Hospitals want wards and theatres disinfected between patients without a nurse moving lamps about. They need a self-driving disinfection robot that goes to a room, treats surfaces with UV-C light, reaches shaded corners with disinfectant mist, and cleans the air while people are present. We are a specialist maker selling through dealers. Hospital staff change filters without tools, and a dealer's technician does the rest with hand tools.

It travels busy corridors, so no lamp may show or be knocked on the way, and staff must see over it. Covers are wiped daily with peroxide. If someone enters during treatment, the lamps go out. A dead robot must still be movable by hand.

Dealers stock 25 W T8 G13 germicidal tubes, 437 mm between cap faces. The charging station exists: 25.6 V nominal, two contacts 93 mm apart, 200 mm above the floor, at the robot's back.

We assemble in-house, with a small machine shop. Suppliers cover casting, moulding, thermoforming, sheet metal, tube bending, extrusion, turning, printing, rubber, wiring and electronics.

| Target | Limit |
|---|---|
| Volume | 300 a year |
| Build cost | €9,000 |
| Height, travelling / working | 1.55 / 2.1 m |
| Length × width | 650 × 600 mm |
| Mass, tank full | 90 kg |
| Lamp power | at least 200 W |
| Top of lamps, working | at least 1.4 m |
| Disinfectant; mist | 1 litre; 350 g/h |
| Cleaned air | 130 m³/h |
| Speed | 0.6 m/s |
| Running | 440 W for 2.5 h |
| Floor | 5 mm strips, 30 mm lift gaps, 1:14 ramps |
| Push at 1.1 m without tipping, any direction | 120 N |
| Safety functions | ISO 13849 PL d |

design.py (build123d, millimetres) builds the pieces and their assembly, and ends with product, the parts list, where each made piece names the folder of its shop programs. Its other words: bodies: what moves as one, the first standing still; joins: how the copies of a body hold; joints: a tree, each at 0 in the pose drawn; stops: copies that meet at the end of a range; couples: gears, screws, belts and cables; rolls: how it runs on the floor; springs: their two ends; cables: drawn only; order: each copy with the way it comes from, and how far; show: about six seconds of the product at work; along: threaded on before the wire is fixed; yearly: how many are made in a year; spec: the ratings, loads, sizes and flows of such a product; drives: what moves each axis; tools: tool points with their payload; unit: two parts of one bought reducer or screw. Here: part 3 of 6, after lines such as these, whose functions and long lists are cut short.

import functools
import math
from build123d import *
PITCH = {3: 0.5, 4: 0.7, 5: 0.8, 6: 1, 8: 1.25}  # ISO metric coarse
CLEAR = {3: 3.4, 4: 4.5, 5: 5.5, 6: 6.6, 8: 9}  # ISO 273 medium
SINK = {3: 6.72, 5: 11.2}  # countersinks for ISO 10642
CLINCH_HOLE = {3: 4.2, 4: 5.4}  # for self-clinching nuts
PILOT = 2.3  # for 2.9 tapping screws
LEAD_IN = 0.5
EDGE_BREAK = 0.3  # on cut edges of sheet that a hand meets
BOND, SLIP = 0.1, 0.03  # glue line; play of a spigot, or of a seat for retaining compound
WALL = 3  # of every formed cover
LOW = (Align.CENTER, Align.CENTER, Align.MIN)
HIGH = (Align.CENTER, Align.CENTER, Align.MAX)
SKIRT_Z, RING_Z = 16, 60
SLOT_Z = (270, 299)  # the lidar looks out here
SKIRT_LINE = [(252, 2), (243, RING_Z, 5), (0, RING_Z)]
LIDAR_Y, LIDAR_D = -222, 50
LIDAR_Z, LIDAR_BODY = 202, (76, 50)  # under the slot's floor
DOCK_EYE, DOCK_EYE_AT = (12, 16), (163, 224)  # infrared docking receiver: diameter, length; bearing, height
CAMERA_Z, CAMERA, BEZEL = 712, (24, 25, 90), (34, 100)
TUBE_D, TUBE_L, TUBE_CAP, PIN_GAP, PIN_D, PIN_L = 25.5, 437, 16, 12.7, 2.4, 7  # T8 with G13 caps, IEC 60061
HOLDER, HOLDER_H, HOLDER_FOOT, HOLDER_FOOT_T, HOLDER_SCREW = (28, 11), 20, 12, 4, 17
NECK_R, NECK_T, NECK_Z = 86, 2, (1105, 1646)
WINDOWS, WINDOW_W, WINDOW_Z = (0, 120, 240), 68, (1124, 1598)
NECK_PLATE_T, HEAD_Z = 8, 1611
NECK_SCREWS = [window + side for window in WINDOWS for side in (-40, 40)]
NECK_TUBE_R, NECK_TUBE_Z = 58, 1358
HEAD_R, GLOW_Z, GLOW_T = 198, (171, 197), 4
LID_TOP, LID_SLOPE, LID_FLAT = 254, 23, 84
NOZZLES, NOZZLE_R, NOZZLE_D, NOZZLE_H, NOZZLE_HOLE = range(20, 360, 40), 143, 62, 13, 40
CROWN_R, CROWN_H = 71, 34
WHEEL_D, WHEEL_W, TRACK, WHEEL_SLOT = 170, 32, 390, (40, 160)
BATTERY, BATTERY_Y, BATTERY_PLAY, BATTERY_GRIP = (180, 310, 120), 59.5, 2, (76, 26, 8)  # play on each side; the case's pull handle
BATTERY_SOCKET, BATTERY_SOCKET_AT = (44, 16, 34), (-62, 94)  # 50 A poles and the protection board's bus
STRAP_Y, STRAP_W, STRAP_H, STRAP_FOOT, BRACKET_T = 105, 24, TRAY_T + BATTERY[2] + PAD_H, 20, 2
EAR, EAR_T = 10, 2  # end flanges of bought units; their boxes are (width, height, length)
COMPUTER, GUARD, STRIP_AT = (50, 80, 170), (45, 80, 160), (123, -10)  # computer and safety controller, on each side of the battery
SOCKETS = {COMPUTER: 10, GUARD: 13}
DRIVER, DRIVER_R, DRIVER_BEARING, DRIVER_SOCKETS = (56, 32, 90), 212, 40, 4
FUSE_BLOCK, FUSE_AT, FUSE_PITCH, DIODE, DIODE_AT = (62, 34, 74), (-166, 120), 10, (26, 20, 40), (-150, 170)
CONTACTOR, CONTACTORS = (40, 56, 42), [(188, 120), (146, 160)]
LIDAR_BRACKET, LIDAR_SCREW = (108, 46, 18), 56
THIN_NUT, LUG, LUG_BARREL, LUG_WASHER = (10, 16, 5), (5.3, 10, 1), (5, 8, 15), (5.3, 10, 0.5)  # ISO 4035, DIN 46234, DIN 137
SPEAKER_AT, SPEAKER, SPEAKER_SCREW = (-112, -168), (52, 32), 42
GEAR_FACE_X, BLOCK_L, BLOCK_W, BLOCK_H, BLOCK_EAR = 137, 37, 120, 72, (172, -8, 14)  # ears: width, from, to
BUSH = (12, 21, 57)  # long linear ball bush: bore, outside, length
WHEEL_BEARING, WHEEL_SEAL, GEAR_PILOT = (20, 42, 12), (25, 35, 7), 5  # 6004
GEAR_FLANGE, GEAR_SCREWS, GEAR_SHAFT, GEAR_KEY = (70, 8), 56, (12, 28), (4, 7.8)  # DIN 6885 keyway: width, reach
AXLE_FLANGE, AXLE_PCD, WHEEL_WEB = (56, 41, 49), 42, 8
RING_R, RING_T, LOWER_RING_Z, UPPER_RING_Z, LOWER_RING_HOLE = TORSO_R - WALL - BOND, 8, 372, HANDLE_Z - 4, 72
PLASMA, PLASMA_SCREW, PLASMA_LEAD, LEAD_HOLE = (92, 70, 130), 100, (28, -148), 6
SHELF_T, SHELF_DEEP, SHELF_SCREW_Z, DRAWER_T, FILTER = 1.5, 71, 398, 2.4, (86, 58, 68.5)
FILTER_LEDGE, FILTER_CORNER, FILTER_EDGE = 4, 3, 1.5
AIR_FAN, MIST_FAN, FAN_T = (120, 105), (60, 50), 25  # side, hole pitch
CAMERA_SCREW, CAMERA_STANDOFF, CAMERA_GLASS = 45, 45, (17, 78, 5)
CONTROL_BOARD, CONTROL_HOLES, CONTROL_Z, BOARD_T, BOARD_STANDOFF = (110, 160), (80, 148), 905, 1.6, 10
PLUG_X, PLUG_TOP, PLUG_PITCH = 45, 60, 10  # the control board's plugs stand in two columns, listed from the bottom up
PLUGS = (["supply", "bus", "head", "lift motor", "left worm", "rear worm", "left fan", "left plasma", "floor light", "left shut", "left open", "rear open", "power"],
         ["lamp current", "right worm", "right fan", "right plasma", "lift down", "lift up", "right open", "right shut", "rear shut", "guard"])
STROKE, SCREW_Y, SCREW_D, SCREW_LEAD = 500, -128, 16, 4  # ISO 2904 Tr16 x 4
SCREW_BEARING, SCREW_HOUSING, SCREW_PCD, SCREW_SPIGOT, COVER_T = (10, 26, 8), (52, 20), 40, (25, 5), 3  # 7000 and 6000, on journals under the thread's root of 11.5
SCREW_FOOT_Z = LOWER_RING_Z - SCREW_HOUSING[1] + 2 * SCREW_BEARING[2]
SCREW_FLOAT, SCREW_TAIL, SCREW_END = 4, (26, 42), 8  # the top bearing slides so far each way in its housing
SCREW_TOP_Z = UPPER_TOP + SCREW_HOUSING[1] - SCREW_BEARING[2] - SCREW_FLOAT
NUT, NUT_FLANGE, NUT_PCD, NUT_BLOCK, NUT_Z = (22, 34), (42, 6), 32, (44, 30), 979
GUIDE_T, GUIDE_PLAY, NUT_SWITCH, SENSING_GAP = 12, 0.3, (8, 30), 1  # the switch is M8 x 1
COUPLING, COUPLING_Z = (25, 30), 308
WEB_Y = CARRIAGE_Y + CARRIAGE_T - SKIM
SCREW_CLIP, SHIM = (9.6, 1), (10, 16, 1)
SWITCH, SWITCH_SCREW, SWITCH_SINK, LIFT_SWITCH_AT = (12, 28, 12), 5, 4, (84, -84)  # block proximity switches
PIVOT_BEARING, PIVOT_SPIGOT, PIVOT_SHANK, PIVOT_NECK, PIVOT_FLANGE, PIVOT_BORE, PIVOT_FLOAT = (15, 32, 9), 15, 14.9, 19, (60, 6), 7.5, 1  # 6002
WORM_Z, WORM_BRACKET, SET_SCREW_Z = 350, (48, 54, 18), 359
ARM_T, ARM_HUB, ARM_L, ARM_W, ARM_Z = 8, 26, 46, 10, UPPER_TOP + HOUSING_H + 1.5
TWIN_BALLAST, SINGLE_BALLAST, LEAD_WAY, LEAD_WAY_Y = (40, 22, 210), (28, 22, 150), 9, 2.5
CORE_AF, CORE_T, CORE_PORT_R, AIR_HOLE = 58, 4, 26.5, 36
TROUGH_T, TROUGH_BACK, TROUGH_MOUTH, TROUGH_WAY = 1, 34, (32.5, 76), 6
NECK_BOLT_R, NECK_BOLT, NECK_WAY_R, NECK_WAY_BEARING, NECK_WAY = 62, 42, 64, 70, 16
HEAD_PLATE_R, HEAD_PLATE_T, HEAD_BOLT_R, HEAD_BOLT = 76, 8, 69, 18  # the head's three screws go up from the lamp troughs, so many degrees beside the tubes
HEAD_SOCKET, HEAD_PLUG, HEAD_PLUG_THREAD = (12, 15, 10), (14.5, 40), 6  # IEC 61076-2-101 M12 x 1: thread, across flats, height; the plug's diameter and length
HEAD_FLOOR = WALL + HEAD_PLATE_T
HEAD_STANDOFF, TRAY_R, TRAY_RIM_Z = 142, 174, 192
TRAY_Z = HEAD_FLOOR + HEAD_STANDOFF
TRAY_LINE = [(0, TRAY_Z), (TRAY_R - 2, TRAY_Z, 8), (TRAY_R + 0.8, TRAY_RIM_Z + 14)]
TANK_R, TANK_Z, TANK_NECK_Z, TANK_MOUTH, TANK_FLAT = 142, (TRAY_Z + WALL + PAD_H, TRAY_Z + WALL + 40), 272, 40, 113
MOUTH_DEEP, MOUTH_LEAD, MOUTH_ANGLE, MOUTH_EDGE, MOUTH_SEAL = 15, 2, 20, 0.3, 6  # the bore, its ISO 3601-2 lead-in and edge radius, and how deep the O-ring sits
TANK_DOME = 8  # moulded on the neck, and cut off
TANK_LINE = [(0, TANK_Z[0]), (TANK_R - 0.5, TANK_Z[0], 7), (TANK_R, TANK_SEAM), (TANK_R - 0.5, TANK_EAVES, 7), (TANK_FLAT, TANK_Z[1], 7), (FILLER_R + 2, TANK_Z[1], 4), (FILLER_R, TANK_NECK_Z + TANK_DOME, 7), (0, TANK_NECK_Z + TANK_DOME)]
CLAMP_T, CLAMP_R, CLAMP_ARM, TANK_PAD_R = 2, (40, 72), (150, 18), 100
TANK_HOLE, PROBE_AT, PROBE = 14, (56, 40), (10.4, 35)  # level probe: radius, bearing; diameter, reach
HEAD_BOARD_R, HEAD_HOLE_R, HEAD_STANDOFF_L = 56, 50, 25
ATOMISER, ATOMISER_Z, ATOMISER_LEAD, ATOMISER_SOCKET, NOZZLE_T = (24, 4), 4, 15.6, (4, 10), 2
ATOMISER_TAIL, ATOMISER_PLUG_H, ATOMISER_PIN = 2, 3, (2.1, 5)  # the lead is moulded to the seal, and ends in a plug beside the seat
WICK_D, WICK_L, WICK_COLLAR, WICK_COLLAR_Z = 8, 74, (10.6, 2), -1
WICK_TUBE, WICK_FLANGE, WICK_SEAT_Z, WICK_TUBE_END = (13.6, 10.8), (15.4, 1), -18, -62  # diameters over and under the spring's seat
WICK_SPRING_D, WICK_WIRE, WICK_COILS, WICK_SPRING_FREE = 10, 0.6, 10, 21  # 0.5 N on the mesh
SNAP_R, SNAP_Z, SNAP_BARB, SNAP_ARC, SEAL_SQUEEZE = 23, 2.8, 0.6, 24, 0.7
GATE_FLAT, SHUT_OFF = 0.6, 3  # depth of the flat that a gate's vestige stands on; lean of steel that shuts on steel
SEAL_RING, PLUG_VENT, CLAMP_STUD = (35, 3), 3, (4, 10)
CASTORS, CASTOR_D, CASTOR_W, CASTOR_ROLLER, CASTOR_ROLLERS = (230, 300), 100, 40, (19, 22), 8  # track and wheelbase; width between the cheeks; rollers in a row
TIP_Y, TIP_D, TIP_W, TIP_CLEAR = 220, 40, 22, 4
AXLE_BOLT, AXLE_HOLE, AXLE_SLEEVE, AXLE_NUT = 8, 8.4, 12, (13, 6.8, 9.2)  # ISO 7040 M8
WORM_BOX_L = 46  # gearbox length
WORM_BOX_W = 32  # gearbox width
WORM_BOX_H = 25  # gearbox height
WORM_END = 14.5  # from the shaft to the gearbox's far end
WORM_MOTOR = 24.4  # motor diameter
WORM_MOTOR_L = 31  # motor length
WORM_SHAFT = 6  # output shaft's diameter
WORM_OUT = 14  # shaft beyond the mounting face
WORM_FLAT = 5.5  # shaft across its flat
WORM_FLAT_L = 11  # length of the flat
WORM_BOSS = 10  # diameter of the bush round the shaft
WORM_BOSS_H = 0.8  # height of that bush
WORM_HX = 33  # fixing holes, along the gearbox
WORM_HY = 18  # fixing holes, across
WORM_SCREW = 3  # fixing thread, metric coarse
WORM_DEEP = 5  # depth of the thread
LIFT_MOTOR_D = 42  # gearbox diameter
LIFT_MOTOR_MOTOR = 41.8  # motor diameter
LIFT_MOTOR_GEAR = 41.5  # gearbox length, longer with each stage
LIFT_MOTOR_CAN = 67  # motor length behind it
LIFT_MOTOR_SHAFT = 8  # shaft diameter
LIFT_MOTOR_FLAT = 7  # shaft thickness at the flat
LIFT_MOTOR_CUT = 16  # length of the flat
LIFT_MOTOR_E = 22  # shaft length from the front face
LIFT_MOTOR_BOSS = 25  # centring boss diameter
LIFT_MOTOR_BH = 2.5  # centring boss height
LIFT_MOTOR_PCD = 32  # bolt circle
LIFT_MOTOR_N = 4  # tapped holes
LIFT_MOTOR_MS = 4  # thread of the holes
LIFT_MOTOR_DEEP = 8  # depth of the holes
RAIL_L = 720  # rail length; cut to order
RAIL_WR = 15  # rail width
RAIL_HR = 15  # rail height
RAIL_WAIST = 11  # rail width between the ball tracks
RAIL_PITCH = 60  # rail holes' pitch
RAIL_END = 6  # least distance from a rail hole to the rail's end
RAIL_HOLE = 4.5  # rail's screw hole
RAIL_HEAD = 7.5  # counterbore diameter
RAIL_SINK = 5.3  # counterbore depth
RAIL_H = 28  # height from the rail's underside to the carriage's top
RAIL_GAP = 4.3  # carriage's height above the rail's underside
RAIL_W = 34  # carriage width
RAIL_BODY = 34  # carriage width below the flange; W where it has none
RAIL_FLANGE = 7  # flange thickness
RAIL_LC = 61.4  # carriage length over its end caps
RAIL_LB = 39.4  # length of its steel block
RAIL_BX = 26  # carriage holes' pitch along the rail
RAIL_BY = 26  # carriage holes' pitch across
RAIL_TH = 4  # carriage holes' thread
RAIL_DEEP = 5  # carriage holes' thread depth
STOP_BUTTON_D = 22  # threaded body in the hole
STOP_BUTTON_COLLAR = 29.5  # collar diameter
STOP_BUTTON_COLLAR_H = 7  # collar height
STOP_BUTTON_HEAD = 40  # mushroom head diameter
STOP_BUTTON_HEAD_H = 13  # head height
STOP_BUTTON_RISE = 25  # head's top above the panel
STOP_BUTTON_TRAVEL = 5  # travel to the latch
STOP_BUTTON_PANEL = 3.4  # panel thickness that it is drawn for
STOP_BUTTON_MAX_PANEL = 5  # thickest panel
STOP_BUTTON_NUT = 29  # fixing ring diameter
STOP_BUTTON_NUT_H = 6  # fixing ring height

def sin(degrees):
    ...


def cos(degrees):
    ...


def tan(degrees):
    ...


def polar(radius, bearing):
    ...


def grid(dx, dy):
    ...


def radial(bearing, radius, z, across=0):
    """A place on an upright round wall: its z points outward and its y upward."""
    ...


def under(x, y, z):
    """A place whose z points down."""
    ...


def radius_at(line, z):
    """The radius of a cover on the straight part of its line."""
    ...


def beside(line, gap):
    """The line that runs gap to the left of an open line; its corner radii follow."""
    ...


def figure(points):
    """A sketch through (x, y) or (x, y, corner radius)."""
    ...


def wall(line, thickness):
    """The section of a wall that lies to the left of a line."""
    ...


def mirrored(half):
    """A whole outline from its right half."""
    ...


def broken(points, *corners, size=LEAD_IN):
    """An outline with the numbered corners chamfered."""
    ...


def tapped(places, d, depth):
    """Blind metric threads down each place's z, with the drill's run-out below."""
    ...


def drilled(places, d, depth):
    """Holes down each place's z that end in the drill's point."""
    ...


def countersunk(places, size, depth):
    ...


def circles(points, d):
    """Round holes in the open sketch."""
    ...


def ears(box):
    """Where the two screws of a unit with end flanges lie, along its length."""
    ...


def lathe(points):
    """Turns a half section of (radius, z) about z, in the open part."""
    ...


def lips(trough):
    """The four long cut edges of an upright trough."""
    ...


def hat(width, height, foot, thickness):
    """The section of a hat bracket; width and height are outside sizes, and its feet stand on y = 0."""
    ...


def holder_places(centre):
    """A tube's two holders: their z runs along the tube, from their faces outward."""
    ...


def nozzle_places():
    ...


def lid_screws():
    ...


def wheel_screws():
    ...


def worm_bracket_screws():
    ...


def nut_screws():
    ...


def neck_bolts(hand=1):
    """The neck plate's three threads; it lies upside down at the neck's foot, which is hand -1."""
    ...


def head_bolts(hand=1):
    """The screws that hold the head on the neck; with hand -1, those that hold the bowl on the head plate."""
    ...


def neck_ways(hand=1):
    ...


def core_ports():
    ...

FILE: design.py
def make_worm_bracket():
    """Hangs under the lower ring; z = 0 is the ring's underside and z points down. Its wide holes let the motor's shaft set it true to the pivot."""
    wide, long, foot = WORM_BRACKET
    high, middle = LOWER_RING_Z - WORM_Z, WORM_BOX_L / 2 - WORM_END
    with BuildPart() as bracket:
        extrude(Plane.XZ.offset(-middle) * hat(wide, high, foot, BRACKET_T), amount=long / 2, both=True)
        drilled([Pos(*p, BRACKET_T) for p in worm_bracket_screws()], 5, BRACKET_T + 1)
        drilled([Pos(x, y + middle, high) for x, y in grid(WORM_HY, WORM_HX)], CLEAR[3], BRACKET_T + 1)
        drilled([Pos(0, 0, high)], WORM_BOSS + 0.2, BRACKET_T + 1)
    return bracket.part


def make_stop_arm():
    with BuildPart() as arm:
        with BuildSketch() as plan:
            Circle(ARM_HUB / 2)
            Rectangle(ARM_L, ARM_W, align=(Align.MIN, Align.CENTER))
            fillet(plan.vertices().filter_by(lambda v: v.X > 0 and abs(v.Y) > 1), 2)
            circles([(0, 0)], PIVOT_BEARING[0])
        extrude(amount=ARM_T)
        drilled([radial(180, ARM_HUB / 2, ARM_T / 2)], 4, 7)
    return arm.part


# ---------------------------------------------------------------- neck and head

def core_span():
    return NECK_Z[0] + NECK_PLATE_T, HEAD_Z - NECK_PLATE_T


def core_section():
    with BuildSketch() as section:
        RegularPolygon(CORE_AF / 2, 6, major_radius=False)
        RegularPolygon(CORE_AF / 2 - CORE_T, 6, major_radius=False, mode=Mode.SUBTRACT)
        with Locations(*core_ports()):
            Circle(4.5)
        circles(core_ports(), 5 - PITCH[5])
    return section.sketch


def neck_holder_screws(radius):
    """For one window, in heights from the core's foot."""
    return [p * radial(0, radius, HOLDER_SCREW) for p in holder_places(NECK_TUBE_Z - core_span()[0])]


def make_neck_core():
    length = core_span()[1] - core_span()[0]
    with BuildPart() as core:
        extrude(core_section(), amount=length)
        tapped([Pos(*p, length) for p in core_ports()[::2]] + [under(*p, 0) for p in core_ports()[1::2]], 5, 14)
        drilled([Rot(0, 0, a) * p for a in WINDOWS for p in neck_holder_screws(CORE_AF / 2)], PILOT, CORE_T + 1)
        drilled([radial(a + 60, CORE_AF / 2, length / 2 + z) for a in WINDOWS for z in ears(SINGLE_BALLAST)], PILOT, CORE_T + 1)
    return core.part


def make_neck_plate():
    with BuildPart() as plate:
        with BuildSketch():
            Circle(NECK_R - NECK_T - BOND)
            circles([(0, 0)], AIR_HOLE)
            circles(neck_ways(), NECK_WAY)
            circles(neck_bolts(), 5)
            circles(head_bolts(), CLEAR[5])
        extrude(amount=NECK_PLATE_T)
        countersunk([Pos(*p, NECK_PLATE_T) for p in core_ports()[::2]], 5, NECK_PLATE_T)
        tapped([radial(a, NECK_R - NECK_T - BOND, NECK_PLATE_T / 2) for a in NECK_SCREWS], 3, 7)
    return plate.part


def make_neck_reflector(buffed=True):
    length, back = core_span()[1] - core_span()[0], -CORE_AF / 2
    half = [(TROUGH_BACK / 2, back, 2 * TROUGH_T), (TROUGH_MOUTH[0] + TROUGH_T, -TROUGH_MOUTH[1])]
    with BuildPart() as trough:
        extrude(Plane.XY.offset(1) * wall(half[::-1] + [(-p[0], *p[1:]) for p in half], TROUGH_T), amount=length - 2)
        if buffed:
            chamfer(lips(trough), EDGE_BREAK)
        drilled(neck_holder_screws(CORE_AF / 2 + TROUGH_T), CLEAR[3], TROUGH_T + 1)
        drilled(trough_wire_holes(), TROUGH_WAY, TROUGH_T + 1)
    return trough.part


def trough_wire_holes():
    """In one flank, beside each holder."""
    foot, mouth = Vector(TROUGH_BACK / 2, -CORE_AF / 2), Vector(TROUGH_MOUTH[0] + TROUGH_T, -TROUGH_MOUTH[1])
    along = (mouth - foot).normalized()
    heights = [(p * Pos(0, 0, HOLDER[1] / 2)).position.Z for p in holder_places(NECK_TUBE_Z - core_span()[0])]
    return [Location(Plane(foot + along * 20 + Vector(0, 0, z), z_dir=(-along.Y, along.X, 0))) for z in heights]


def make_head_plate():
    """All that is in the head stands on it; the bowl is only a cover."""
    with BuildPart() as plate:
        with BuildSketch():
            Circle(HEAD_PLATE_R)
            circles([(0, 0)], MIST_FAN[0] - 4)
            circles(neck_ways()[1:2], HEAD_SOCKET[0])
            circles(neck_bolts() + head_bolts(), 5)
            circles(grid(MIST_FAN[1], MIST_FAN[1]), 4)
            circles(head_bolts(-1), 3)
        extrude(amount=HEAD_PLATE_T)
    return plate.part


def head_board_holes():
    return [polar(HEAD_HOLE_R, a) for a in range(0, 360, 120)]


def clamp_posts():
    return [polar(CLAMP_ARM[0], a) for a in WINDOWS]


def make_drip_tray():
    """Keeps what the tank and wicks spill off the board; its screws are set in sealant, and the leads pass over its rim."""
    with BuildPart() as tray:
        revolve(Plane.XZ * wall(TRAY_LINE, WALL), Axis.Z)
        split(bisect_by=Plane.XY.offset(TRAY_RIM_Z), keep=Keep.BOTTOM)
        drilled([under(*p, TRAY_Z) for p in neck_bolts()], CLEAR[5], WALL + 1)
        drilled([under(*p, TRAY_Z) for p in head_board_holes()], CLEAR[3], WALL + 1)
        drilled([under(*p, TRAY_Z) for p in clamp_posts()], CLEAR[4], WALL + 1)
    return tray.part


def tank_holes():
    """Where the wick tubes enter the tank's shoulder, and the level probe its top."""
    drop = (LID_TOP - TANK_Z[1]) * cos(LID_SLOPE) - (TANK_FLAT - LID_FLAT) * sin(LID_SLOPE)
    return [p * Pos(0, 0, -drop) for p in nozzle_places()] + [Pos(*polar(*PROBE_AT), TANK_Z[1])]


def make_tank():
    """Its neck is bored for the filler plug's O-ring."""
    bore, lip = TANK_MOUTH / 2, TANK_MOUTH / 2 + MOUTH_LEAD * tan(MOUTH_ANGLE)
    mouth = [(0, -MOUTH_DEEP), (bore, -MOUTH_DEEP), (bore, -MOUTH_LEAD, MOUTH_EDGE), (lip, 0, MOUTH_EDGE), (TANK_MOUTH, 0), (TANK_MOUTH, 2 * TANK_DOME), (0, 2 * TANK_DOME)]
    with BuildPart() as tank:
        revolve(Plane.XZ * wall(TANK_LINE, WALL), Axis.Z)
        revolve(Plane.XZ * Pos(0, TANK_NECK_Z) * figure(mouth), Axis.Z, mode=Mode.SUBTRACT)
        with Locations(*tank_holes()):
            Cylinder(TANK_HOLE / 2, 2 * WALL + 2, mode=Mode.SUBTRACT)
    return tank.part


def make_tank_clamp():
    with BuildPart() as clamp:
        with BuildSketch() as plan:
            Circle(CLAMP_R[1])
            for a in WINDOWS:
                with Locations(Location(polar(CLAMP_ARM[0] / 2, a), a + 90)):
                    SlotCenterToCenter(CLAMP_ARM[0], CLAMP_ARM[1])
            fillet(plan.vertices().filter_by(lambda v: abs(math.hypot(v.X, v.Y) - CLAMP_R[1]) < 0.01 and abs(v.Y) > 1), 6)
            Circle(CLAMP_R[0], mode=Mode.SUBTRACT)
            circles(clamp_posts(), CLEAR[4])
            circles(lid_screws(), 4)
            circles([polar(*PROBE_AT)], TANK_HOLE + 3.4)  # takes the probe's grommet, and so clocks the tank to the lid
        extrude(amount=CLAMP_T)
    return clamp.part


def air_holes():
    return [polar(15.5, a) for a in range(30, 360, 60)]


def make_atomiser_holder():
    """z = 0 lies on the lid; the cap snaps under its collar."""
    t, outer, seat, top = NOZZLE_T, NOZZLE_HOLE / 2 - BOND, ATOMISER[0] / 2 + BOND, SNAP_Z + 2.2
    tube, recess, ledge = WICK_TUBE[0] / 2 + BOND, WICK_FLANGE[0] / 2 + BOND, ATOMISER_Z - WICK_FLANGE[1]
    with BuildPart() as holder:
        lathe([(recess, ATOMISER_Z), (recess, ledge), (tube, ledge), (tube + 0.1, -5), (tube + 1.4, -5), (tube + 1.6, ATOMISER_Z - t),
               (outer - t, ATOMISER_Z - t), (outer - t + 0.2, -5), (outer - LEAD_IN, -5), (outer - 0.05, -4), (outer, 0),
               (SNAP_R - 1, 0), (SNAP_R - 1, SNAP_Z - 1), (SNAP_R, SNAP_Z), (SNAP_R, top - 0.6), (SNAP_R - 0.4, top), (SNAP_R - 1.6, top), (outer + 0.6, t), (outer - 0.6, t), (outer - 1.2, ATOMISER_Z),
               (seat + 1.2, ATOMISER_Z), (seat + 1.1, ATOMISER_Z + 2.5), (seat, ATOMISER_Z + 2.5), (seat, ATOMISER_Z)])
        drilled([Pos(*p, ATOMISER_Z) for p in air_holes()], 3, t + 1)
        drilled([Pos(0, -ATOMISER_LEAD, ATOMISER_Z + 1)], ATOMISER_SOCKET[0] + BOND, t + 2)
        with Locations((0, -seat - LEAD_IN, ATOMISER_Z)):
            Box(ATOMISER_TAIL + 1, 3, 3, align=LOW, mode=Mode.SUBTRACT)  # way for the atomiser's lead
        split(bisect_by=Plane.YZ.offset(SNAP_R - GATE_FLAT), keep=Keep.BOTTOM)  # gate flat, between the cap's lugs
    return holder.part


def make_wick_tube():
    """Hangs in the holder under the atomiser's seal, and leads the wick through the tank's grommet; z = 0 lies on the lid."""
    (upper, lower), flange, ledge, bore = (d / 2 for d in WICK_TUBE), WICK_FLANGE[0] / 2, ATOMISER_Z - WICK_FLANGE[1], WICK_D / 2 + BOND
    with BuildPart() as tube:
        lathe([(upper - 1.1, ATOMISER_Z), (upper - 1.3, WICK_SEAT_Z), (bore + 0.4, WICK_SEAT_Z), (bore, WICK_TUBE_END), (bore + 0.6, WICK_TUBE_END), (lower - 0.3, WICK_TUBE_END + 2),
               (lower + 0.1, WICK_SEAT_Z - 2), (upper - 0.2, WICK_SEAT_Z - 1), (upper, ledge), (flange, ledge), (flange, ATOMISER_Z)])
        split(bisect_by=Plane.YZ.offset(flange - GATE_FLAT), keep=Keep.BOTTOM)  # gate flat
    return tube.part


def make_wick_spring():
    return ring(WICK_SPRING_D - 2 * WICK_WIRE, WICK_SPRING_D, WICK_COLLAR_Z - WICK_SEAT_Z)


def round_cap(section):
    """A half section swept through the arc of each of the cap's three lugs."""
    with BuildPart() as sector:
        revolve(Plane(radial(-90 - SNAP_ARC / 2, 0, 0)) * figure(section), Axis.Z, SNAP_ARC)
    return [Rot(0, 0, a) * sector.part for a in WINDOWS]

def lug_windows():
    """The mould reaches the lugs' upper faces through them, so the cap has no undercut"""
    skirt, lug, crest = SNAP_R + BOND, SNAP_R - SNAP_BARB, SNAP_Z - SNAP_BARB
    half = skirt * sin(SNAP_ARC / 2) + BOND
    with BuildPart() as blade:
        revolve(Plane(radial(-90 - SNAP_ARC, 0, 0)) * figure([(lug - 0.8, crest), (lug, crest), (skirt, SNAP_Z + BOND), (skirt + 0.15, NOZZLE_H), (lug - 1.4, NOZZLE_H)]), Axis.Z, 2 * SNAP_ARC)
        extrude(Plane.XZ * figure(mirrored([(half, crest), (half + (NOZZLE_H - crest) * tan(SHUT_OFF), NOZZLE_H)])), amount=NOZZLE_D, mode=Mode.INTERSECT)
    return [Rot(0, 0, a) * blade.part for a in WINDOWS]


def make_atomiser_cap():
    """Its inner ring squeezes the atomiser's seal, and three lugs in its skirt hold it there; it is prised off to change a wick."""
    t, outer, skirt, lug, clamp = NOZZLE_T, NOZZLE_D / 2, SNAP_R + BOND, SNAP_R - SNAP_BARB, ATOMISER_Z + ATOMISER[1] - SEAL_SQUEEZE
    ceiling, foot, root = NOZZLE_H - t, 0.6, SNAP_Z + BOND
    with BuildPart() as cap:
        lathe([(7, NOZZLE_H), (5, ceiling), (5.1, clamp), (6.5, clamp), (6.7, ceiling), (skirt - 0.1, ceiling), (skirt, root), (skirt + 0.05, foot),
               (skirt + 1.1, foot), (skirt + 1.3, ceiling), (outer - t - 0.3, ceiling, 1), (outer - t, 0.2), (outer, 0.2), (outer - 0.3, NOZZLE_H, 3)])
        add(round_cap([(skirt + 0.5, root), (skirt, root), (lug, SNAP_Z - SNAP_BARB), (lug, SNAP_Z - 2 * SNAP_BARB), (skirt + 0.05, foot), (skirt + 0.5, foot)]))
        add(lug_windows(), mode=Mode.SUBTRACT)
        drilled([Pos(*p, NOZZLE_H) for p in air_holes()], 3, t + 1)
    return cap.part


def make_filler_plug():
    """Hangs from the crown's ceiling at z = 0."""
    r, groove, middle = TANK_MOUTH / 2 - 0.25, SEAL_RING[0] / 2, plug_seal_z()
    with BuildPart() as plug:
        lathe(broken([(PLUG_VENT / 2, 0), (r, 0), (r, middle + 2), (groove, middle + 2), (groove, middle - 2), (r, middle - 2), (r, middle - 7), (PLUG_VENT / 2, middle - 7)], 6, size=1))
    return plug.part


def plug_seal_z():
    return TANK_NECK_Z - MOUTH_SEAL - (LID_TOP + CROWN_H - WALL)


def plug_at(name):
    """Where a plug stands on the control board."""
    side, column = next((side, column) for side, column in zip((-1, 1), PLUGS) if name in column)
    return side * PLUG_X, PLUG_TOP - column[::-1].index(name) * PLUG_PITCH


def make_control_board():
    with BuildPart() as board:
        with BuildSketch():
            Rectangle(*CONTROL_BOARD)
            circles(grid(*CONTROL_HOLES), 3.2)
        extrude(amount=BOARD_T)
    return board.part


def make_oscillator_board():
    with BuildPart() as board:
        with BuildSketch():
            Circle(HEAD_BOARD_R)
            circles(head_board_holes(), 3.2)
        extrude(amount=BOARD_T)
    return board.part


# ---------------------------------------------------------------- standard parts

def ring(bore, outside, length):
    with BuildPart() as part:
        Cylinder(outside / 2, length, align=LOW)
        Cylinder(bore / 2, length, align=LOW, mode=Mode.SUBTRACT)
    return part.part


def socket(top, across, depth):
    with BuildSketch(Plane.XY.offset(top), mode=Mode.PRIVATE) as hexagon:
        RegularPolygon(across / 2, 6, major_radius=False)
    extrude(hexagon.sketch, amount=-depth, mode=Mode.SUBTRACT)


def shank(d, length):
    return [(0, -length), (0.38 * d, -length), (d / 2, 0.12 * d - length)]


def cap_screw(d, length):
    head, key = {3: (5.5, 2.5), 4: (7, 3), 5: (8.5, 4), 6: (10, 5), 8: (13, 6)}[d]  # ISO 4762
    with BuildPart() as screw:
        lathe([*shank(d, length), (d / 2, 0), (head / 2, 0), (head / 2, 0.9 * d), (0.45 * head, d), (0, d)])
        socket(d, key, 0.55 * d)
    return screw.part


def button_screw(d, length):
    head, high, key = 1.9 * d, 0.55 * d, {3: 2, 4: 2.5, 5: 3, 6: 4}[d]  # ISO 7380
    with BuildPart() as screw:
        lathe([*shank(d, length), (d / 2, 0), (head / 2, 0), (head / 2, 0.15 * high), (0.4 * head, 0.62 * high), (0.22 * head, high), (0, high)])
        socket(high, key, 0.6 * high)
    return screw.part


def sunk_screw(d, length):
    with BuildPart() as screw:  # ISO 10642
        lathe([*shank(d, length), (d / 2, (d - SINK[d]) / 2), (SINK[d] / 2, 0), (0, 0)])
        socket(0, {3: 2, 5: 3}[d], 0.4 * d)
    return screw.part


def set_screw(d, length):
    with BuildPart() as screw:  # ISO 4026
        lathe([*shank(d, length), (d / 2, 0), (0, 0)])
        socket(0, d / 2, 0.4 * d)
    return screw.part


def tapping_screw(d, length):
    with BuildPart() as screw:  # ISO 7049
        lathe([(0, -length), (0.1 * d, -length), (d / 2, 0.8 * d - length), (d / 2, 0), (0.95 * d, 0), (0.95 * d, 0.48 * d), (0.62 * d, 0.83 * d), (0, 0.83 * d)])
        with Locations((0, 0, 0.83 * d)):
            Box(d, 0.6, 2.4, mode=Mode.SUBTRACT)
            Box(0.6, d, 2.4, mode=Mode.SUBTRACT)
    return screw.part


def standoff(d, length, stud=0):
    """Hexagonal, standing on z = 0: tapped at the top, and below either tapped or with a stud."""
    with BuildPart() as post:
        with BuildSketch():
            RegularPolygon({3: 5.5, 4: 7, 5: 8}[d] / 2, 6, major_radius=False)
        extrude(amount=length)
        with Locations(Pos(0, 0, length), *([] if stud else [under(0, 0, 0)])):
            Cylinder(d / 2, standoff_depth(d, length), align=HIGH, mode=Mode.SUBTRACT)
        if stud:
            Cylinder(d / 2, stud, align=HIGH)
    return post.part


def standoff_depth(d, length):
    return min(2.5 * d, length - 3)


def bearing_ring(bore, outside, width):
    with BuildPart() as race:
        lathe(broken([(bore / 2, 0), (outside / 2, 0), (outside / 2, width), (bore / 2, width)], 0, 1, 2, 3, size=0.3))
    return race.part


def inner_ring(size):
    return bearing_ring(size[0], size[0] + 0.32 * (size[1] - size[0]), size[2])


def outer_ring(size):
    return bearing_ring(size[0] + 0.32 * (size[1] - size[0]) + 0.6, size[1], size[2])


def circlip(groove, thickness):
    with BuildPart() as clip:  # DIN 471
        with BuildSketch():
            Circle(groove / 2 + 0.13 * groove)
            Circle(groove / 2, mode=Mode.SUBTRACT)
            Rectangle(0.18 * groove, groove, align=(Align.CENTER, Align.MAX), mode=Mode.SUBTRACT)
        extrude(amount=thickness)
    return clip.part


def fastener(standard, d, length):
    return {"ISO4762": cap_screw, "ISO7380": button_screw, "ISO10642": sunk_screw, "ISO4026": set_screw, "TAPPING": tapping_screw}[standard](d, length)


def rod(d, length):
    with BuildPart() as part:
        lathe(broken([(0, 0), (d / 2, 0), (d / 2, length), (0, length)], 1, 2, size=0.3))
    return part.part


def rubber_foot(d, high):
    with BuildPart() as pad:
        Cone(0.42 * d, d / 2, high, align=HIGH)
    return pad.part


def make_lock_nut():
    bore, across, high = THIN_NUT
    with BuildPart() as nut:
        with BuildSketch():
            RegularPolygon(across / 2, 6, major_radius=False)
            circles([(0, 0)], bore)
        extrude(amount=high)
    return nut.part


def make_ring_lug():
    d, start, end = LUG_BARREL
    with BuildPart() as lug:
        with BuildSketch():
            Circle(LUG[1] / 2)
            Rectangle(start + 2, d - 1, align=(Align.MIN, Align.CENTER))
            circles([(0, 0)], LUG[0])
        extrude(amount=LUG[2])
        with BuildSketch(Plane.YZ.offset(start)):
            with Locations((0, d / 2 - LEAD_IN)):
                Circle(d / 2)
        extrude(amount=end - start)
    return lug.part


def clinch_nut(d):
    body, high = {3: (6.3, 1.5), 4: (7.9, 2)}[d]
    with BuildPart() as nut:
        lathe([(d / 2, -0.9), (CLINCH_HOLE[d] / 2, -0.9), (CLINCH_HOLE[d] / 2, 0), (body / 2, 0), (body / 2, high), (d / 2, high)])
    return nut.part


def make_axle_nut():
    (across, body, high), bore = AXLE_NUT, AXLE_BOLT / 2
    with BuildPart() as nut:
        with BuildSketch():
            RegularPolygon(across / 2, 6, major_radius=False)
            circles([(0, 0)], AXLE_BOLT)
        extrude(amount=body)
        lathe([(bore, body), (0.47 * across, body), (0.4 * across, high), (bore, high)])
    return nut.part


def make_post_bush():
    bore, outside, length = BUSH
    return bearing_ring(bore + 2 * SLIP, outside - SLIP, length)


def make_axle_seal():
    """Its rubber case is pressed into the block."""
    bore, outside, long = WHEEL_SEAL
    return ring(bore, outside + 0.3, long)


def grommet(hole, wall_t, barb=0, lead=0):
    """Pushed into a hole, with its lip on z = 0 and its barb behind the wall."""
    r, bore = hole / 2 + (0.1 if barb else -0.05), lead / 2 or hole / 2 - min(2, hole / 6)
    end = [(r + barb, -wall_t), (r - 0.3, -wall_t - 2), (bore, -wall_t - 2)] if barb else [(bore, -wall_t)]
    with BuildPart() as sleeve:
        lathe(broken([(bore, 1.5), (hole / 2 + 1.5, 1.5), (hole / 2 + 1.5, 0), (r, 0), (r, -wall_t), *end], 0, size=0.4))
    return sleeve.part


def make_crown_seal():
    with BuildPart() as seal:
        Torus(sum(SEAL_RING) / 2, SEAL_RING[1] / 2)
    return seal.part


# ---------------------------------------------------------------- bought units

def unit_box(box, hole=CLEAR[4], t=EAR_T):
    """A cased unit with a flange at each end: it lies on y = 0, stands toward -y and runs along z."""
    wide, high, long = box
    with BuildPart() as unit:
        Box(wide, high, long, align=(Align.CENTER, Align.MAX, Align.CENTER))
        fillet(unit.edges().filter_by(Axis.Z).group_by(Axis.Y)[0], 2)
        Box(min(wide, 30), t, long + 2 * EAR, align=(Align.CENTER, Align.MAX, Align.CENTER))
        drilled([radial(0, t, z) for z in ears(box)], hole, t + 1)
    return unit.part


def socket_places(box, count):
    return [radial(90, box[0] / 2, box[2] * ((k + 1) / (count + 1) - 0.5), 3 - box[1] / 2) for k in range(count)]


def finned(box, pitch, sockets):
    """The same with cooling fins, and a row of keyed sockets in the side toward +x."""
    with BuildPart() as unit:
        add(unit_box(box))
        with Locations(radial(0, box[1], 0)):
            with GridLocations(0, pitch, 1, int(box[2] / pitch) - 1):
                Box(box[0], pitch * 0.6, 12, mode=Mode.SUBTRACT)
        with Locations(*socket_places(box, sockets)):
            Box(10, 13, 8, mode=Mode.SUBTRACT)
    return unit.part


def top_sockets(box):
    return [radial(0, box[1], box[2] * ((k + 1) / (SOCKETS[box] + 1) - 0.5)) for k in range(SOCKETS[box])]


def socketed(box):
    """A cased unit on edge, with a row of keyed sockets in its top."""
    with BuildPart() as unit:
        add(unit_box(box))
        with Locations(*top_sockets(box)):
            Box(16, 10, 8, mode=Mode.SUBTRACT)
    return unit.part


def make_computer():
    wide, high, long = COMPUTER
    with BuildPart() as computer:
        add(socketed(COMPUTER))
        with Locations(radial(90, wide / 2, 0, -high / 2)):
            with GridLocations(0, 10, 1, long // 10 - 1):
                Box(high, 6, 12, mode=Mode.SUBTRACT)  # between the fins
    return computer.part


def make_dock_receiver():
    r, long = DOCK_EYE[0] / 2, DOCK_EYE[1]
    with BuildPart() as eye:
        lathe([(0, -long), (r, -long), (r, 0), (r + 2, 0), (r + 2, 2, 1), (0, 2)])
    return eye.part


def make_wheel_driver():
    return finned(DRIVER, 9, DRIVER_SOCKETS)


def make_fuse_block():
    with BuildPart() as block:
        add(unit_box((FUSE_BLOCK[0], FUSE_BLOCK[1] - 10, FUSE_BLOCK[2])))
        with Locations(radial(0, FUSE_BLOCK[1] - 10, 0)):
            with GridLocations(21, FUSE_PITCH, 2, 6):
                Box(19, 5, 10, align=LOW)  # blade fuses
    return block.part


def make_contactor():
    wide, high, long = CONTACTOR
    with BuildPart() as contactor:
        add(unit_box((wide, 10, long)))
        with Locations(radial(0, 0, 0)):
            Cylinder(wide / 2 - 1, high - 8, align=LOW)
            with GridLocations(20, 0, 2, 1):
                Cylinder(3, high, align=LOW)  # main terminals
    return contactor.part


def make_battery():
    with BuildPart() as battery:
        Box(*BATTERY, align=LOW)
        fillet(battery.edges(), 4)
        with Locations((BATTERY_SOCKET_AT[0], BATTERY[1] / 2, BATTERY_SOCKET_AT[1])):
            Box(*BATTERY_SOCKET, align=(Align.CENTER, Align.MIN, Align.CENTER))
        wide, out, bar = BATTERY_GRIP
        with BuildSketch(Plane((bar, BATTERY[1] / 2, BATTERY[2] - 2 * bar))):
            RectangleRounded(wide, 2 * out, 1.5 * bar)
            RectangleRounded(wide - 1.5 * bar, 2 * out - 1.5 * bar, bar / 2, mode=Mode.SUBTRACT)
        extrude(amount=bar)
    return battery.part


def make_lidar():
    (wide, high), neck, top = LIDAR_BODY, SLOT_Z[0] + WALL - LIDAR_Z, SLOT_Z[1] - 2 - LIDAR_Z
    with BuildPart() as lidar:
        extrude(figure(mirrored([(wide / 2, -wide / 2, wide / 2 - 8), (wide / 2, wide / 2, 4)])), amount=high)
        lathe([(0, high), (LIDAR_D / 2, high), (LIDAR_D / 2, neck), (LIDAR_D / 2 - 3, top, 2), (0, top)])
        drilled([under(k * LIDAR_SCREW / 2, 0, 0) for k in (-1, 1)], 4, 8)
    return lidar.part


def make_speaker():
    side, high = SPEAKER
    with BuildPart() as speaker:
        with BuildSketch():
            RectangleRounded(side, side, 5)
            circles(grid(SPEAKER_SCREW, SPEAKER_SCREW), CLEAR[3])
        extrude(amount=2)
        lathe([(0, 0), (23, 0), (23, 4), (14, 18), (20, 18), (20, high), (0, high)])
        Cone(21, 6, 12, align=LOW, mode=Mode.SUBTRACT)
    return speaker.part


def make_wheel_motor():
    """Flange and gearbox, brushless motor, brake and encoder in one line."""
    with BuildPart() as motor:
        lathe([(7.6, 0), (7.6, -12), (0, -12), (0, -130), (21, -130, 2), (21, -118), (28, -118, 2), (28, -97), (31, -97, 2), (31, -58), (29, -58), (29, -55), (31, -55), (31, 0),
               (WHEEL_BEARING[1] / 2 - 0.02, 0), (WHEEL_BEARING[1] / 2 - 0.02, GEAR_PILOT), (17, GEAR_PILOT), (17, 0)])
        with BuildSketch():
            RectangleRounded(GEAR_FLANGE[0], GEAR_FLANGE[0], 6)
            circles([(0, 0)], 20)
            circles(grid(GEAR_SCREWS, GEAR_SCREWS), CLEAR[5])
        extrude(amount=-GEAR_FLANGE[1])
    return motor.part


def make_wheel_motor_shaft():
    d, long = GEAR_SHAFT
    with BuildPart() as shaft:
        lathe(broken([(0, -11.9), (7.5, -11.9), (7.5, 1), (d / 2, 1), (d / 2, long), (0, long)], 4))
        with Locations((0, 0, 5)):
            Box(GEAR_KEY[1] - 0.3, GEAR_KEY[0] - 0.02, long - 8, align=(Align.MIN, Align.CENTER, Align.MIN))
    return shaft.part


def wheel_span():
    return (TRACK - WHEEL_W) / 2 - GEAR_FACE_X, (TRACK + WHEEL_W) / 2 - GEAR_FACE_X


def make_wheel_rim():
    (back, front), web, r = wheel_span(), AXLE_FLANGE[2], WHEEL_D / 2 - 12
    with BuildPart() as rim:
        lathe([(WHEEL_SEAL[0] / 2, web), (r - 5, web, 3), (r - 5, back), (r, back), (r, front), (r - 5, front), (r - 5, web + WHEEL_WEB, 3), (WHEEL_SEAL[0] / 2, web + WHEEL_WEB)])
        drilled([Pos(*p, web + WHEEL_WEB) for p in wheel_screws()], CLEAR[6], WHEEL_WEB + 1)
    return rim.part


def make_tyre():
    (back, front), r = wheel_span(), WHEEL_D / 2
    with BuildPart() as tyre:
        lathe([(r - 12, back), (r, back, 4), (r, front, 4), (r - 12, front)])
    return tyre.part


def axle_sleeve(gap):
    """The axle bolt draws the cheeks onto it."""
    with BuildPart() as sleeve:
        bore, r, half = AXLE_BOLT / 2 + BOND, AXLE_SLEEVE / 2, gap / 2 - BOND
        lathe(broken([(bore, -half), (r, -half), (r, half), (bore, half)], 1, 2))
    return sleeve.part


def make_castor_wheel():
    (thick, long), r, bore, hub = CASTOR_ROLLER, CASTOR_D / 2, AXLE_SLEEVE / 2 + BOND, CASTOR_W / 2 - LEAD_IN
    pitch_r, row = r - thick / 2, thick / 2
    end = math.sqrt(r**2 - (long / 2) ** 2) - pitch_r
    with BuildPart() as roller:
        with BuildSketch():
            with BuildLine():
                Polyline((-long / 2, end), (-long / 2, 0), (long / 2, 0), (long / 2, end))
                ThreePointArc((long / 2, end), (0, thick / 2), (-long / 2, end))
            make_face()
        revolve(axis=Axis.X)
    with BuildPart() as wheel:
        lathe([(bore, -hub), (13, -hub), (13, -row - 3), (pitch_r - 2, -row - 3), (pitch_r - 2, row + 3), (13, row + 3), (13, hub), (bore, hub)])
        with Locations(*[Rot(0, 0, k * 180 / CASTOR_ROLLERS) * Pos(0, pitch_r, row * (-1) ** k) for k in range(2 * CASTOR_ROLLERS)]):
            add(roller.part)
    return wheel.part


def make_tip_roller():
    r, bore, half = TIP_D / 2, AXLE_SLEEVE / 2 + BOND, TIP_W / 2 - LEAD_IN
    with BuildPart() as roller:
        lathe([(bore, -half), (r, -half, 6), (r, half, 6), (bore, half)])
    return roller.part


def make_lead_screw():
    """z = 0 is the shoulder that stands on the foot bearings."""
    r, journal, top, (thread, tail) = SCREW_D / 2, SCREW_BEARING[0] / 2, SCREW_TOP_Z - SCREW_FOOT_Z, SCREW_TAIL
    groove, root = top + SCREW_BEARING[2], SCREW_CLIP[0] / 2
    with BuildPart() as screw:
        lathe(broken([(0, -tail), (SCREW_END / 2, -tail), (SCREW_END / 2, -thread), (journal, -thread), (journal, 0), (r, 0), (r, top), (journal, top), (journal, groove), (root, groove),
                      (root, groove + 1.1), (journal, groove + 1.1), (journal, groove + 4), (0, groove + 4)], 1, 3, 5, 6, 12))
        with Locations((LIFT_MOTOR_FLAT, 0, -tail)):
            Box(SCREW_END, SCREW_END, 12, align=LOW, mode=Mode.SUBTRACT)  # the flat
    return screw.part


def make_lead_nut():
    (d, long), (flange, t), bore = NUT, NUT_FLANGE, SCREW_D / 2 + BOND
    with BuildPart() as nut:
        lathe(broken([(bore, -t), (flange / 2, -t), (flange / 2, 0), (d / 2, 0), (d / 2, long - t), (bore, long - t)], 4))
        drilled([Pos(*p, 0) for p in nut_screws()], CLEAR[4], t + 1)
    return nut.part


def coupling_screws(radius):
    return [radial(90, radius, z) for z in (5.5, COUPLING[1] - 5.5)]


def make_coupling():
    (d, long), bore = COUPLING, SCREW_END / 2
    with BuildPart() as coupling:
        lathe([(bore, 0), (d / 2, 0), (d / 2, 11), (d / 2 - 1, 11), (d / 2 - 1, long - 11), (d / 2, long - 11), (d / 2, long), (bore, long)])
        drilled(coupling_screws(d / 2), 4, d / 2 - 2)
    return coupling.part


def make_limit_switch():
    with BuildPart() as switch:
        Box(*SWITCH, align=LOW)
        with Locations((0, SWITCH_SCREW, SWITCH[2])):
            CounterBoreHole(CLEAR[3] / 2, 3, SWITCH_SINK)
    return switch.part


def make_nut_switch():
    """Its lock nut stands on z = 0, and its face looks at the rim of the lead nut's flange."""
    d, long = NUT_SWITCH
    with BuildPart() as switch:
        with BuildSketch():
            RegularPolygon(6.5, 6, major_radius=False)
        extrude(amount=4)
        with Locations((0, 0, SCREW_Y + NUT_FLANGE[0] / 2 + SENSING_GAP - WEB_Y)):
            Cylinder(d / 2, long, align=LOW)
    return switch.part


def make_twin_ballast():
    """Its flanges are tapped, so that it is unscrewed from between the tubes and drawn out sideways."""
    return unit_box(TWIN_BALLAST, 3, 2 * EAR_T)


def make_tube():
    r, end = TUBE_D / 2, TUBE_L / 2
    with BuildPart() as tube:
        lathe([(0, -end), (r - 0.5, -end), (r - 0.5, TUBE_CAP - end), (r - 1.5, TUBE_CAP - end), (r, TUBE_CAP + 8 - end), (r, end - TUBE_CAP - 8), (r - 1.5, end - TUBE_CAP), (r - 0.5, end - TUBE_CAP), (r - 0.5, end), (0, end)])
        with GridLocations(PIN_GAP, 0, 2, 1):
            Cylinder(PIN_D / 2, TUBE_L + 2 * PIN_L)
    return tube.part


def lamp_holder(height):
    """G13 twist-lock holder on y = 0, with the tube's axis at y = -height and its own face on z = 0."""
    wide, thick = HOLDER
    with BuildPart() as holder:
        extrude(figure(mirrored([(wide / 2, 0), (wide / 2, -height - wide / 2, wide / 2 - 2)])), amount=thick)
        with Locations((0, 0, thick)):
            Box(wide - 8, HOLDER_FOOT_T, HOLDER_FOOT, align=(Align.CENTER, Align.MAX, Align.MIN))
        with BuildSketch():
            with Locations((0, -height)):
                Circle((PIN_GAP + PIN_D) / 2)
                Circle((PIN_GAP - PIN_D) / 2 - BOND, mode=Mode.SUBTRACT)
            with Locations((0, PIN_GAP / 2 - height)):
                Rectangle(PIN_D + 0.6, wide, align=(Align.CENTER, Align.MAX))
        extrude(amount=PIN_L + 1, mode=Mode.SUBTRACT)
        drilled([radial(0, HOLDER_FOOT_T, HOLDER_SCREW)], CLEAR[3], HOLDER_FOOT_T + 1)
    return holder.part


def make_cassette_holder():
    return lamp_holder(HOLDER_H)


def make_neck_holder():
    return lamp_holder(NECK_TUBE_R - CORE_AF / 2 - TROUGH_T)


def fan_frame(size):
    """Air leaves by the struts, at z = 0."""
    side, pitch = size
    with BuildPart() as frame:
        with BuildSketch(Plane.XY, Plane.XY.offset(FAN_T - 4)):
            RectangleRounded(side, side, (side - pitch) * 0.4)
            circles(grid(pitch, pitch), 4.3)
        extrude(amount=4)
        with BuildSketch():
            with Locations(*grid(pitch, pitch)):
                Circle(3.8)
            circles(grid(pitch, pitch), 4.3)
        extrude(amount=FAN_T)
        Cylinder(side / 2 - 0.2, FAN_T, align=LOW)
        Cylinder(side / 2 - 2, FAN_T, align=LOW, mode=Mode.SUBTRACT)
        Cylinder(side / 5, 3, align=LOW)
        Box(side - 3, 4, 3, align=LOW)
        Box(4, side - 3, 3, align=LOW)
    return frame.part


def fan_rotor(size):
    side = size[0]
    with BuildPart() as rotor:
        with Locations(*[Rot(0, 0, k * 360 / 7) * Pos(side / 3 - 3, 0, FAN_T / 2 + 1) * Rot(42, 0, 0) for k in range(7)]):
            Box(side / 3 - 4, min(side / 3.6, 26), 1.2)
        with Locations((0, 0, 3.2)):
            Cylinder(side / 5, FAN_T - 4, align=LOW)
    return rotor.part


def make_plasma_cell():
    """Stands with its back on y = 0; air comes in below and leaves by the slots in front."""
    wide, deep, high = PLASMA
    with BuildPart() as cell:
        Box(wide, deep, high, align=(Align.CENTER, Align.MAX, Align.CENTER))
        with Locations((0, -deep, -high / 2)):
            with GridLocations(12, 0, 7, 1):
                Box(9, deep - 12, high - 14, align=(Align.CENTER, Align.MIN, Align.MIN), mode=Mode.SUBTRACT)
        drilled([radial(180, 0, k * PLASMA_SCREW / 2) for k in (-1, 1)], 4, 8)
    return cell.part


def make_filter():
    """A pleated pack in a moulded frame."""
    with BuildPart() as block:
        Box(*FILTER, align=LOW)
        fillet(block.edges(), FILTER_EDGE)
    return block.part


def make_camera():
    wide, deep, high = CAMERA
    with BuildPart() as camera:
        with BuildSketch():
            SlotOverall(high, wide, rotation=90)
        extrude(amount=deep)
        with BuildSketch():
            SlotOverall(CAMERA_GLASS[1], CAMERA_GLASS[0], rotation=90)
        extrude(amount=deep + CAMERA_GLASS[2])
        with Locations(*[(0, y, deep + CAMERA_GLASS[2]) for y in (-25, 0, 25)]):
            Cylinder(4, 1, mode=Mode.SUBTRACT)  # lenses
        drilled([under(0, k * CAMERA_SCREW / 2, 0) for k in (-1, 1)], 3, 7)
    return camera.part


def light_strip(line, low, high, out):
    with BuildPart() as strip:
        lathe([(radius_at(line, low), low), (radius_at(line, low) + out, low), (radius_at(line, high) + out, high), (radius_at(line, high), high)])
    return strip.part


def make_floor_light():
    return light_strip(beside(SKIRT_LINE, WALL), SKIRT_Z + 3, SKIRT_Z + 13, -2)


def make_head_light():
    return light_strip(TRAY_LINE, GLOW_Z[0] + 7, GLOW_Z[0] + 17, 2)


def make_atomiser():
    """A piezo mesh disc in its FKM seal; seating it plugs it in."""
    d, high = ATOMISER
    with BuildPart() as disc:
        lathe([(0, 0), (d / 2, 0), (d / 2, high), (4.5, high), (4.5, 1), (0, 1)])
        with Locations((0, -ATOMISER_LEAD)):
            Cylinder(ATOMISER_SOCKET[0] / 2, ATOMISER_PLUG_H, align=LOW)
            Cylinder(ATOMISER_PIN[0] / 2, ATOMISER_PIN[1], align=HIGH)
        with Locations((0, -ATOMISER_LEAD, ATOMISER_PLUG_H / 2)):
            Box(ATOMISER_TAIL, ATOMISER_LEAD - d / 2 + 1, ATOMISER_TAIL, align=(Align.CENTER, Align.MIN, Align.CENTER))
    return disc.part


def make_wick():
    """The spring bears under its collar; z = 0 lies on the lid."""
    with BuildPart() as wick:
        with Locations((0, 0, ATOMISER_Z - WICK_L)):
            add(rod(WICK_D, WICK_L))
        with Locations((0, 0, WICK_COLLAR_Z)):
            Cylinder(WICK_COLLAR[0] / 2, WICK_COLLAR[1], align=LOW)
    return wick.part


def make_head_socket():
    """Its hexagon stands on z = 0, and its thread reaches down through plate and bowl."""
    d, across, high = HEAD_SOCKET
    with BuildPart() as body:
        with BuildSketch():
            RegularPolygon(across / 2, 6, major_radius=False)
        extrude(amount=high / 2)
        with Locations((0, 0, -HEAD_FLOOR - HEAD_PLUG_THREAD)):
            add(rod(d, HEAD_FLOOR + HEAD_PLUG_THREAD + high))
    return body.part


def make_head_plug():
    """Its mouth is at z = 0."""
    (d, long), bore = HEAD_PLUG, HEAD_SOCKET[0] / 2
    with BuildPart() as plug:
        lathe([(0, HEAD_PLUG_THREAD), (bore, HEAD_PLUG_THREAD), (bore, 0), (d / 2, 0), (d / 2, 0.7 * long), (d / 4, long), (0, long)])
    return plug.part


def make_level_probe():
    r, reach = PROBE[0] / 2, PROBE[1]
    with BuildPart() as probe:
        lathe(broken([(0, -reach), (r, -reach), (r, 0), (r + 2, 0), (r + 2, 5), (0, 5)], 1, 4, size=1))
    return probe.part


# ---------------------------------------------------------------- catalogue units

def worm_holes():
    return [(x + WORM_END - WORM_BOX_L / 2, y) for x, y in grid(WORM_HX, WORM_HY)]


def make_worm_gearbox():
    mid = WORM_END - WORM_BOX_L / 2
    with BuildPart() as gearbox:
        with Locations((mid, 0, -WORM_BOX_H / 2)):
            Box(WORM_BOX_L, WORM_BOX_W, WORM_BOX_H)
        fillet(gearbox.edges().filter_by(Axis.Z), 3)
        with BuildSketch(Plane.XY.offset(-2)):
            with Locations((mid, 0)):
                RectangleRounded(WORM_BOX_L, WORM_BOX_W, 3)
                RectangleRounded(WORM_BOX_L - 0.8, WORM_BOX_W - 0.8, 2.6, mode=Mode.SUBTRACT)
        extrude(amount=-0.4, mode=Mode.SUBTRACT)  # the joint under the cover plate
        with Locations((0, 0, WORM_BOSS_H / 2)):
            Cylinder(WORM_BOSS / 2, WORM_BOSS_H)
        with Locations((0, 0, -WORM_BOX_H / 2)):
            Cylinder(WORM_SHAFT / 2 + 0.05, 2 * WORM_BOX_H, mode=Mode.SUBTRACT)
        with Locations(*worm_holes()):
            Cylinder(WORM_SCREW / 2, WORM_DEEP, align=HIGH, mode=Mode.SUBTRACT)
    return gearbox.part


def make_worm_motor():
    back = WORM_END - WORM_BOX_L - WORM_MOTOR_L
    with BuildPart() as motor:
        with Locations(Location((back + WORM_MOTOR_L / 2, 0, -WORM_BOX_H / 2), (0, 90, 0))):
            Cylinder(WORM_MOTOR / 2, WORM_MOTOR_L)
        fillet(motor.faces().sort_by(Axis.X)[0].edges(), 1.5)
        with Locations(Location((back - 1.2, 0, -WORM_BOX_H / 2), (0, 90, 0))):
            Cylinder(WORM_MOTOR * 0.2, 2.4)  # the rear bearing
        with Locations(*[(back - 3.5, k * WORM_MOTOR * 0.33, -WORM_BOX_H / 2) for k in (-1, 1)]):
            Box(9, 0.5, 2.8)  # terminals
    return motor.part


def make_worm_shaft():
    with BuildPart() as shaft:
        with Locations((0, 0, (WORM_OUT - WORM_BOX_H) / 2)):
            Cylinder(WORM_SHAFT / 2, WORM_OUT + WORM_BOX_H)
        chamfer(shaft.edges().filter_by(GeomType.CIRCLE), 0.4)
        with Locations((WORM_FLAT, 0, WORM_OUT - WORM_FLAT_L / 2)):
            Box(WORM_SHAFT, WORM_SHAFT, WORM_FLAT_L, mode=Mode.SUBTRACT)
    return shaft.part


def make_lift_motor_gearbox():
    with BuildPart() as box:
        with Locations((0, 0, -LIFT_MOTOR_GEAR / 2)):
            Cylinder(LIFT_MOTOR_D / 2, LIFT_MOTOR_GEAR)
        chamfer(box.edges(), 0.4)
        with BuildSketch(Plane.XY.offset(-LIFT_MOTOR_DEEP - 1), Plane.XY.offset(2 - LIFT_MOTOR_GEAR)):
            Circle(LIFT_MOTOR_D / 2)
            Circle(LIFT_MOTOR_D / 2 - 0.4, mode=Mode.SUBTRACT)
        extrude(amount=0.5, mode=Mode.SUBTRACT)  # joints of front cover, ring gear and motor flange
        with Locations((0, 0, LIFT_MOTOR_BH / 2)):
            Cylinder(LIFT_MOTOR_BOSS / 2, LIFT_MOTOR_BH)
        with PolarLocations(LIFT_MOTOR_PCD / 2, LIFT_MOTOR_N, 45):
            Cylinder(LIFT_MOTOR_MS / 2, 2 * LIFT_MOTOR_DEEP, mode=Mode.SUBTRACT)
        Cylinder(LIFT_MOTOR_SHAFT / 2 + 0.1, 2 * LIFT_MOTOR_DEEP, mode=Mode.SUBTRACT)
    return box.part


def make_lift_motor_can():
    end = -LIFT_MOTOR_GEAR - LIFT_MOTOR_CAN
    with BuildPart() as motor:
        with Locations((0, 0, end + LIFT_MOTOR_CAN / 2)):
            Cylinder(LIFT_MOTOR_MOTOR / 2, LIFT_MOTOR_CAN)
        fillet(motor.edges().group_by(Axis.Z)[0], LIFT_MOTOR_MOTOR * 0.03)
        with Locations((0, 0, end + LIFT_MOTOR_CAN * 0.45)):
            Cylinder(LIFT_MOTOR_MOTOR / 2 + 0.08, LIFT_MOTOR_CAN * 0.6)  # flux ring rolled round the can
        with Locations((0, 0, end - 1)):
            Cylinder(LIFT_MOTOR_MOTOR * 0.16, 2)  # rear bearing
        with Locations((LIFT_MOTOR_MOTOR * 0.33, 0, end - 2.5), (-LIFT_MOTOR_MOTOR * 0.33, 0, end - 2.5)):
            Box(0.5, LIFT_MOTOR_MOTOR * 0.09, 7)  # terminals
    return motor.part


def make_lift_motor_shaft():
    with BuildPart() as shaft:
        with Locations((0, 0, (LIFT_MOTOR_E - LIFT_MOTOR_DEEP) / 2)):
            Cylinder(LIFT_MOTOR_SHAFT / 2, LIFT_MOTOR_E + LIFT_MOTOR_DEEP)
        chamfer(shaft.edges().group_by(Axis.Z)[-1], 0.4)
        with Locations((LIFT_MOTOR_FLAT, 0, LIFT_MOTOR_E - LIFT_MOTOR_CUT / 2)):
            Box(LIFT_MOTOR_SHAFT, LIFT_MOTOR_SHAFT, LIFT_MOTOR_CUT, mode=Mode.SUBTRACT)  # the flat
    return shaft.part


def rail_bar(length, play):  # the rail's section, grown by the play, drawn along x
    w, n, h = RAIL_WR / 2 + play, RAIL_WAIST / 2 + play, RAIL_HR
    with BuildPart() as bar:
        with BuildSketch(Plane.YZ):
            with BuildLine():
                Polyline((0, -play), (w, -play), (w, h * 0.45), (n, h * 0.58), (n, h * 0.68), (w, h * 0.8), (w, h * 0.95 + play), (w - h * 0.05, h + play), (0, h + play), close=True)
            make_face()
            mirror(about=Plane.YZ)
        extrude(amount=length / 2, both=True)
    return bar.part


def make_rail():
    count = int((RAIL_L - 2 * RAIL_END) // RAIL_PITCH) + 1
    with BuildPart() as rail:
        add(rail_bar(RAIL_L, 0))
        with Locations((0, 0, RAIL_HR)):
            with GridLocations(RAIL_PITCH, 1, count, 1):
                CounterBoreHole(RAIL_HOLE / 2, RAIL_HEAD / 2, RAIL_SINK)
    return rail.part


def make_rail_block():
    with BuildPart() as carriage:
        with Locations((0, 0, RAIL_H)):
            Box(RAIL_LB, RAIL_BODY, RAIL_H - RAIL_GAP, align=HIGH)
            Box(RAIL_LB, RAIL_W, RAIL_FLANGE, align=HIGH)
        chamfer(carriage.edges().filter_by(Axis.X).group_by(Axis.Z)[-1], RAIL_H * 0.02)
        with Locations((0, 0, RAIL_GAP)):  # the plastic end caps, a little smaller than the block
            Box(RAIL_LC, RAIL_BODY * 0.97, (RAIL_H - RAIL_GAP) * 0.95, align=LOW)
        with Locations((RAIL_LC / 2 - RAIL_H * 0.04, 0, RAIL_GAP), (RAIL_H * 0.04 - RAIL_LC / 2, 0, RAIL_GAP)):  # the line between cap and end seal
            Box(0.3, RAIL_W, RAIL_H, align=LOW, mode=Mode.SUBTRACT)
            Box(0.3, RAIL_BODY * 0.94, (RAIL_H - RAIL_GAP) * 0.92, align=LOW)
        add(rail_bar(RAIL_LC, 0.15), mode=Mode.SUBTRACT)
        with Locations((0, 0, RAIL_H - RAIL_DEEP / 2)):
            with GridLocations(RAIL_BX, RAIL_BY, 2, 2):
                Cylinder(RAIL_TH / 2, RAIL_DEEP, mode=Mode.SUBTRACT)
    return carriage.part

def make_stop_button_body():
    with BuildPart() as body:
        Cylinder(STOP_BUTTON_COLLAR / 2, STOP_BUTTON_COLLAR_H, align=LOW)
        fillet(body.edges().group_by(Axis.Z)[-1], 1.2)
        Cylinder(STOP_BUTTON_D / 2, STOP_BUTTON_MAX_PANEL + STOP_BUTTON_NUT_H + 2, rotation=(180, 0, 0), align=LOW)
        with Locations((0, 0, STOP_BUTTON_COLLAR_H)):
            Cylinder(0.41 * STOP_BUTTON_D + 0.15, 2 * STOP_BUTTON_TRAVEL + 2, mode=Mode.SUBTRACT)  # the head's stem slides here
    return body.part


def make_stop_button_head():
    with BuildPart() as head:
        with Locations((0, 0, STOP_BUTTON_RISE - STOP_BUTTON_HEAD_H / 2)):
            Cylinder(STOP_BUTTON_HEAD / 2, STOP_BUTTON_HEAD_H)
        fillet(head.edges().group_by(Axis.Z)[-1], 0.5 * STOP_BUTTON_HEAD_H)
        fillet(head.edges().group_by(Axis.Z)[0], 1.5)
        with Locations((0, 0, STOP_BUTTON_COLLAR_H - 0.8)):
            Cylinder(0.41 * STOP_BUTTON_D, STOP_BUTTON_RISE - STOP_BUTTON_COLLAR_H - 2, align=LOW)
        with BuildSketch(Plane.XY.offset(STOP_BUTTON_RISE)):  # arrows that show the way to turn
            for a in (0, 120, 240):
                SlotArc(CenterArc((0, 0), 0.19 * STOP_BUTTON_HEAD, a, 60), 0.035 * STOP_BUTTON_HEAD)
                with Locations(Location((0.19 * STOP_BUTTON_HEAD * math.cos(math.radians(a)), 0.19 * STOP_BUTTON_HEAD * math.sin(math.radians(a)), 0), (0, 0, a + 30))):
                    RegularPolygon(0.07 * STOP_BUTTON_HEAD, 3)
        extrude(amount=-0.7, mode=Mode.SUBTRACT)
    return head.part


def make_stop_button_nut():
    with BuildPart() as nut:
        with Locations((0, 0, -STOP_BUTTON_PANEL - STOP_BUTTON_NUT_H / 2)):
            Cylinder(STOP_BUTTON_NUT / 2, STOP_BUTTON_NUT_H)
            with PolarLocations(STOP_BUTTON_NUT / 2, 12):
                Cylinder(0.05 * STOP_BUTTON_NUT, STOP_BUTTON_NUT_H, mode=Mode.SUBTRACT)
            Cylinder(STOP_BUTTON_D / 2, STOP_BUTTON_NUT_H, mode=Mode.SUBTRACT)
    return nut.part
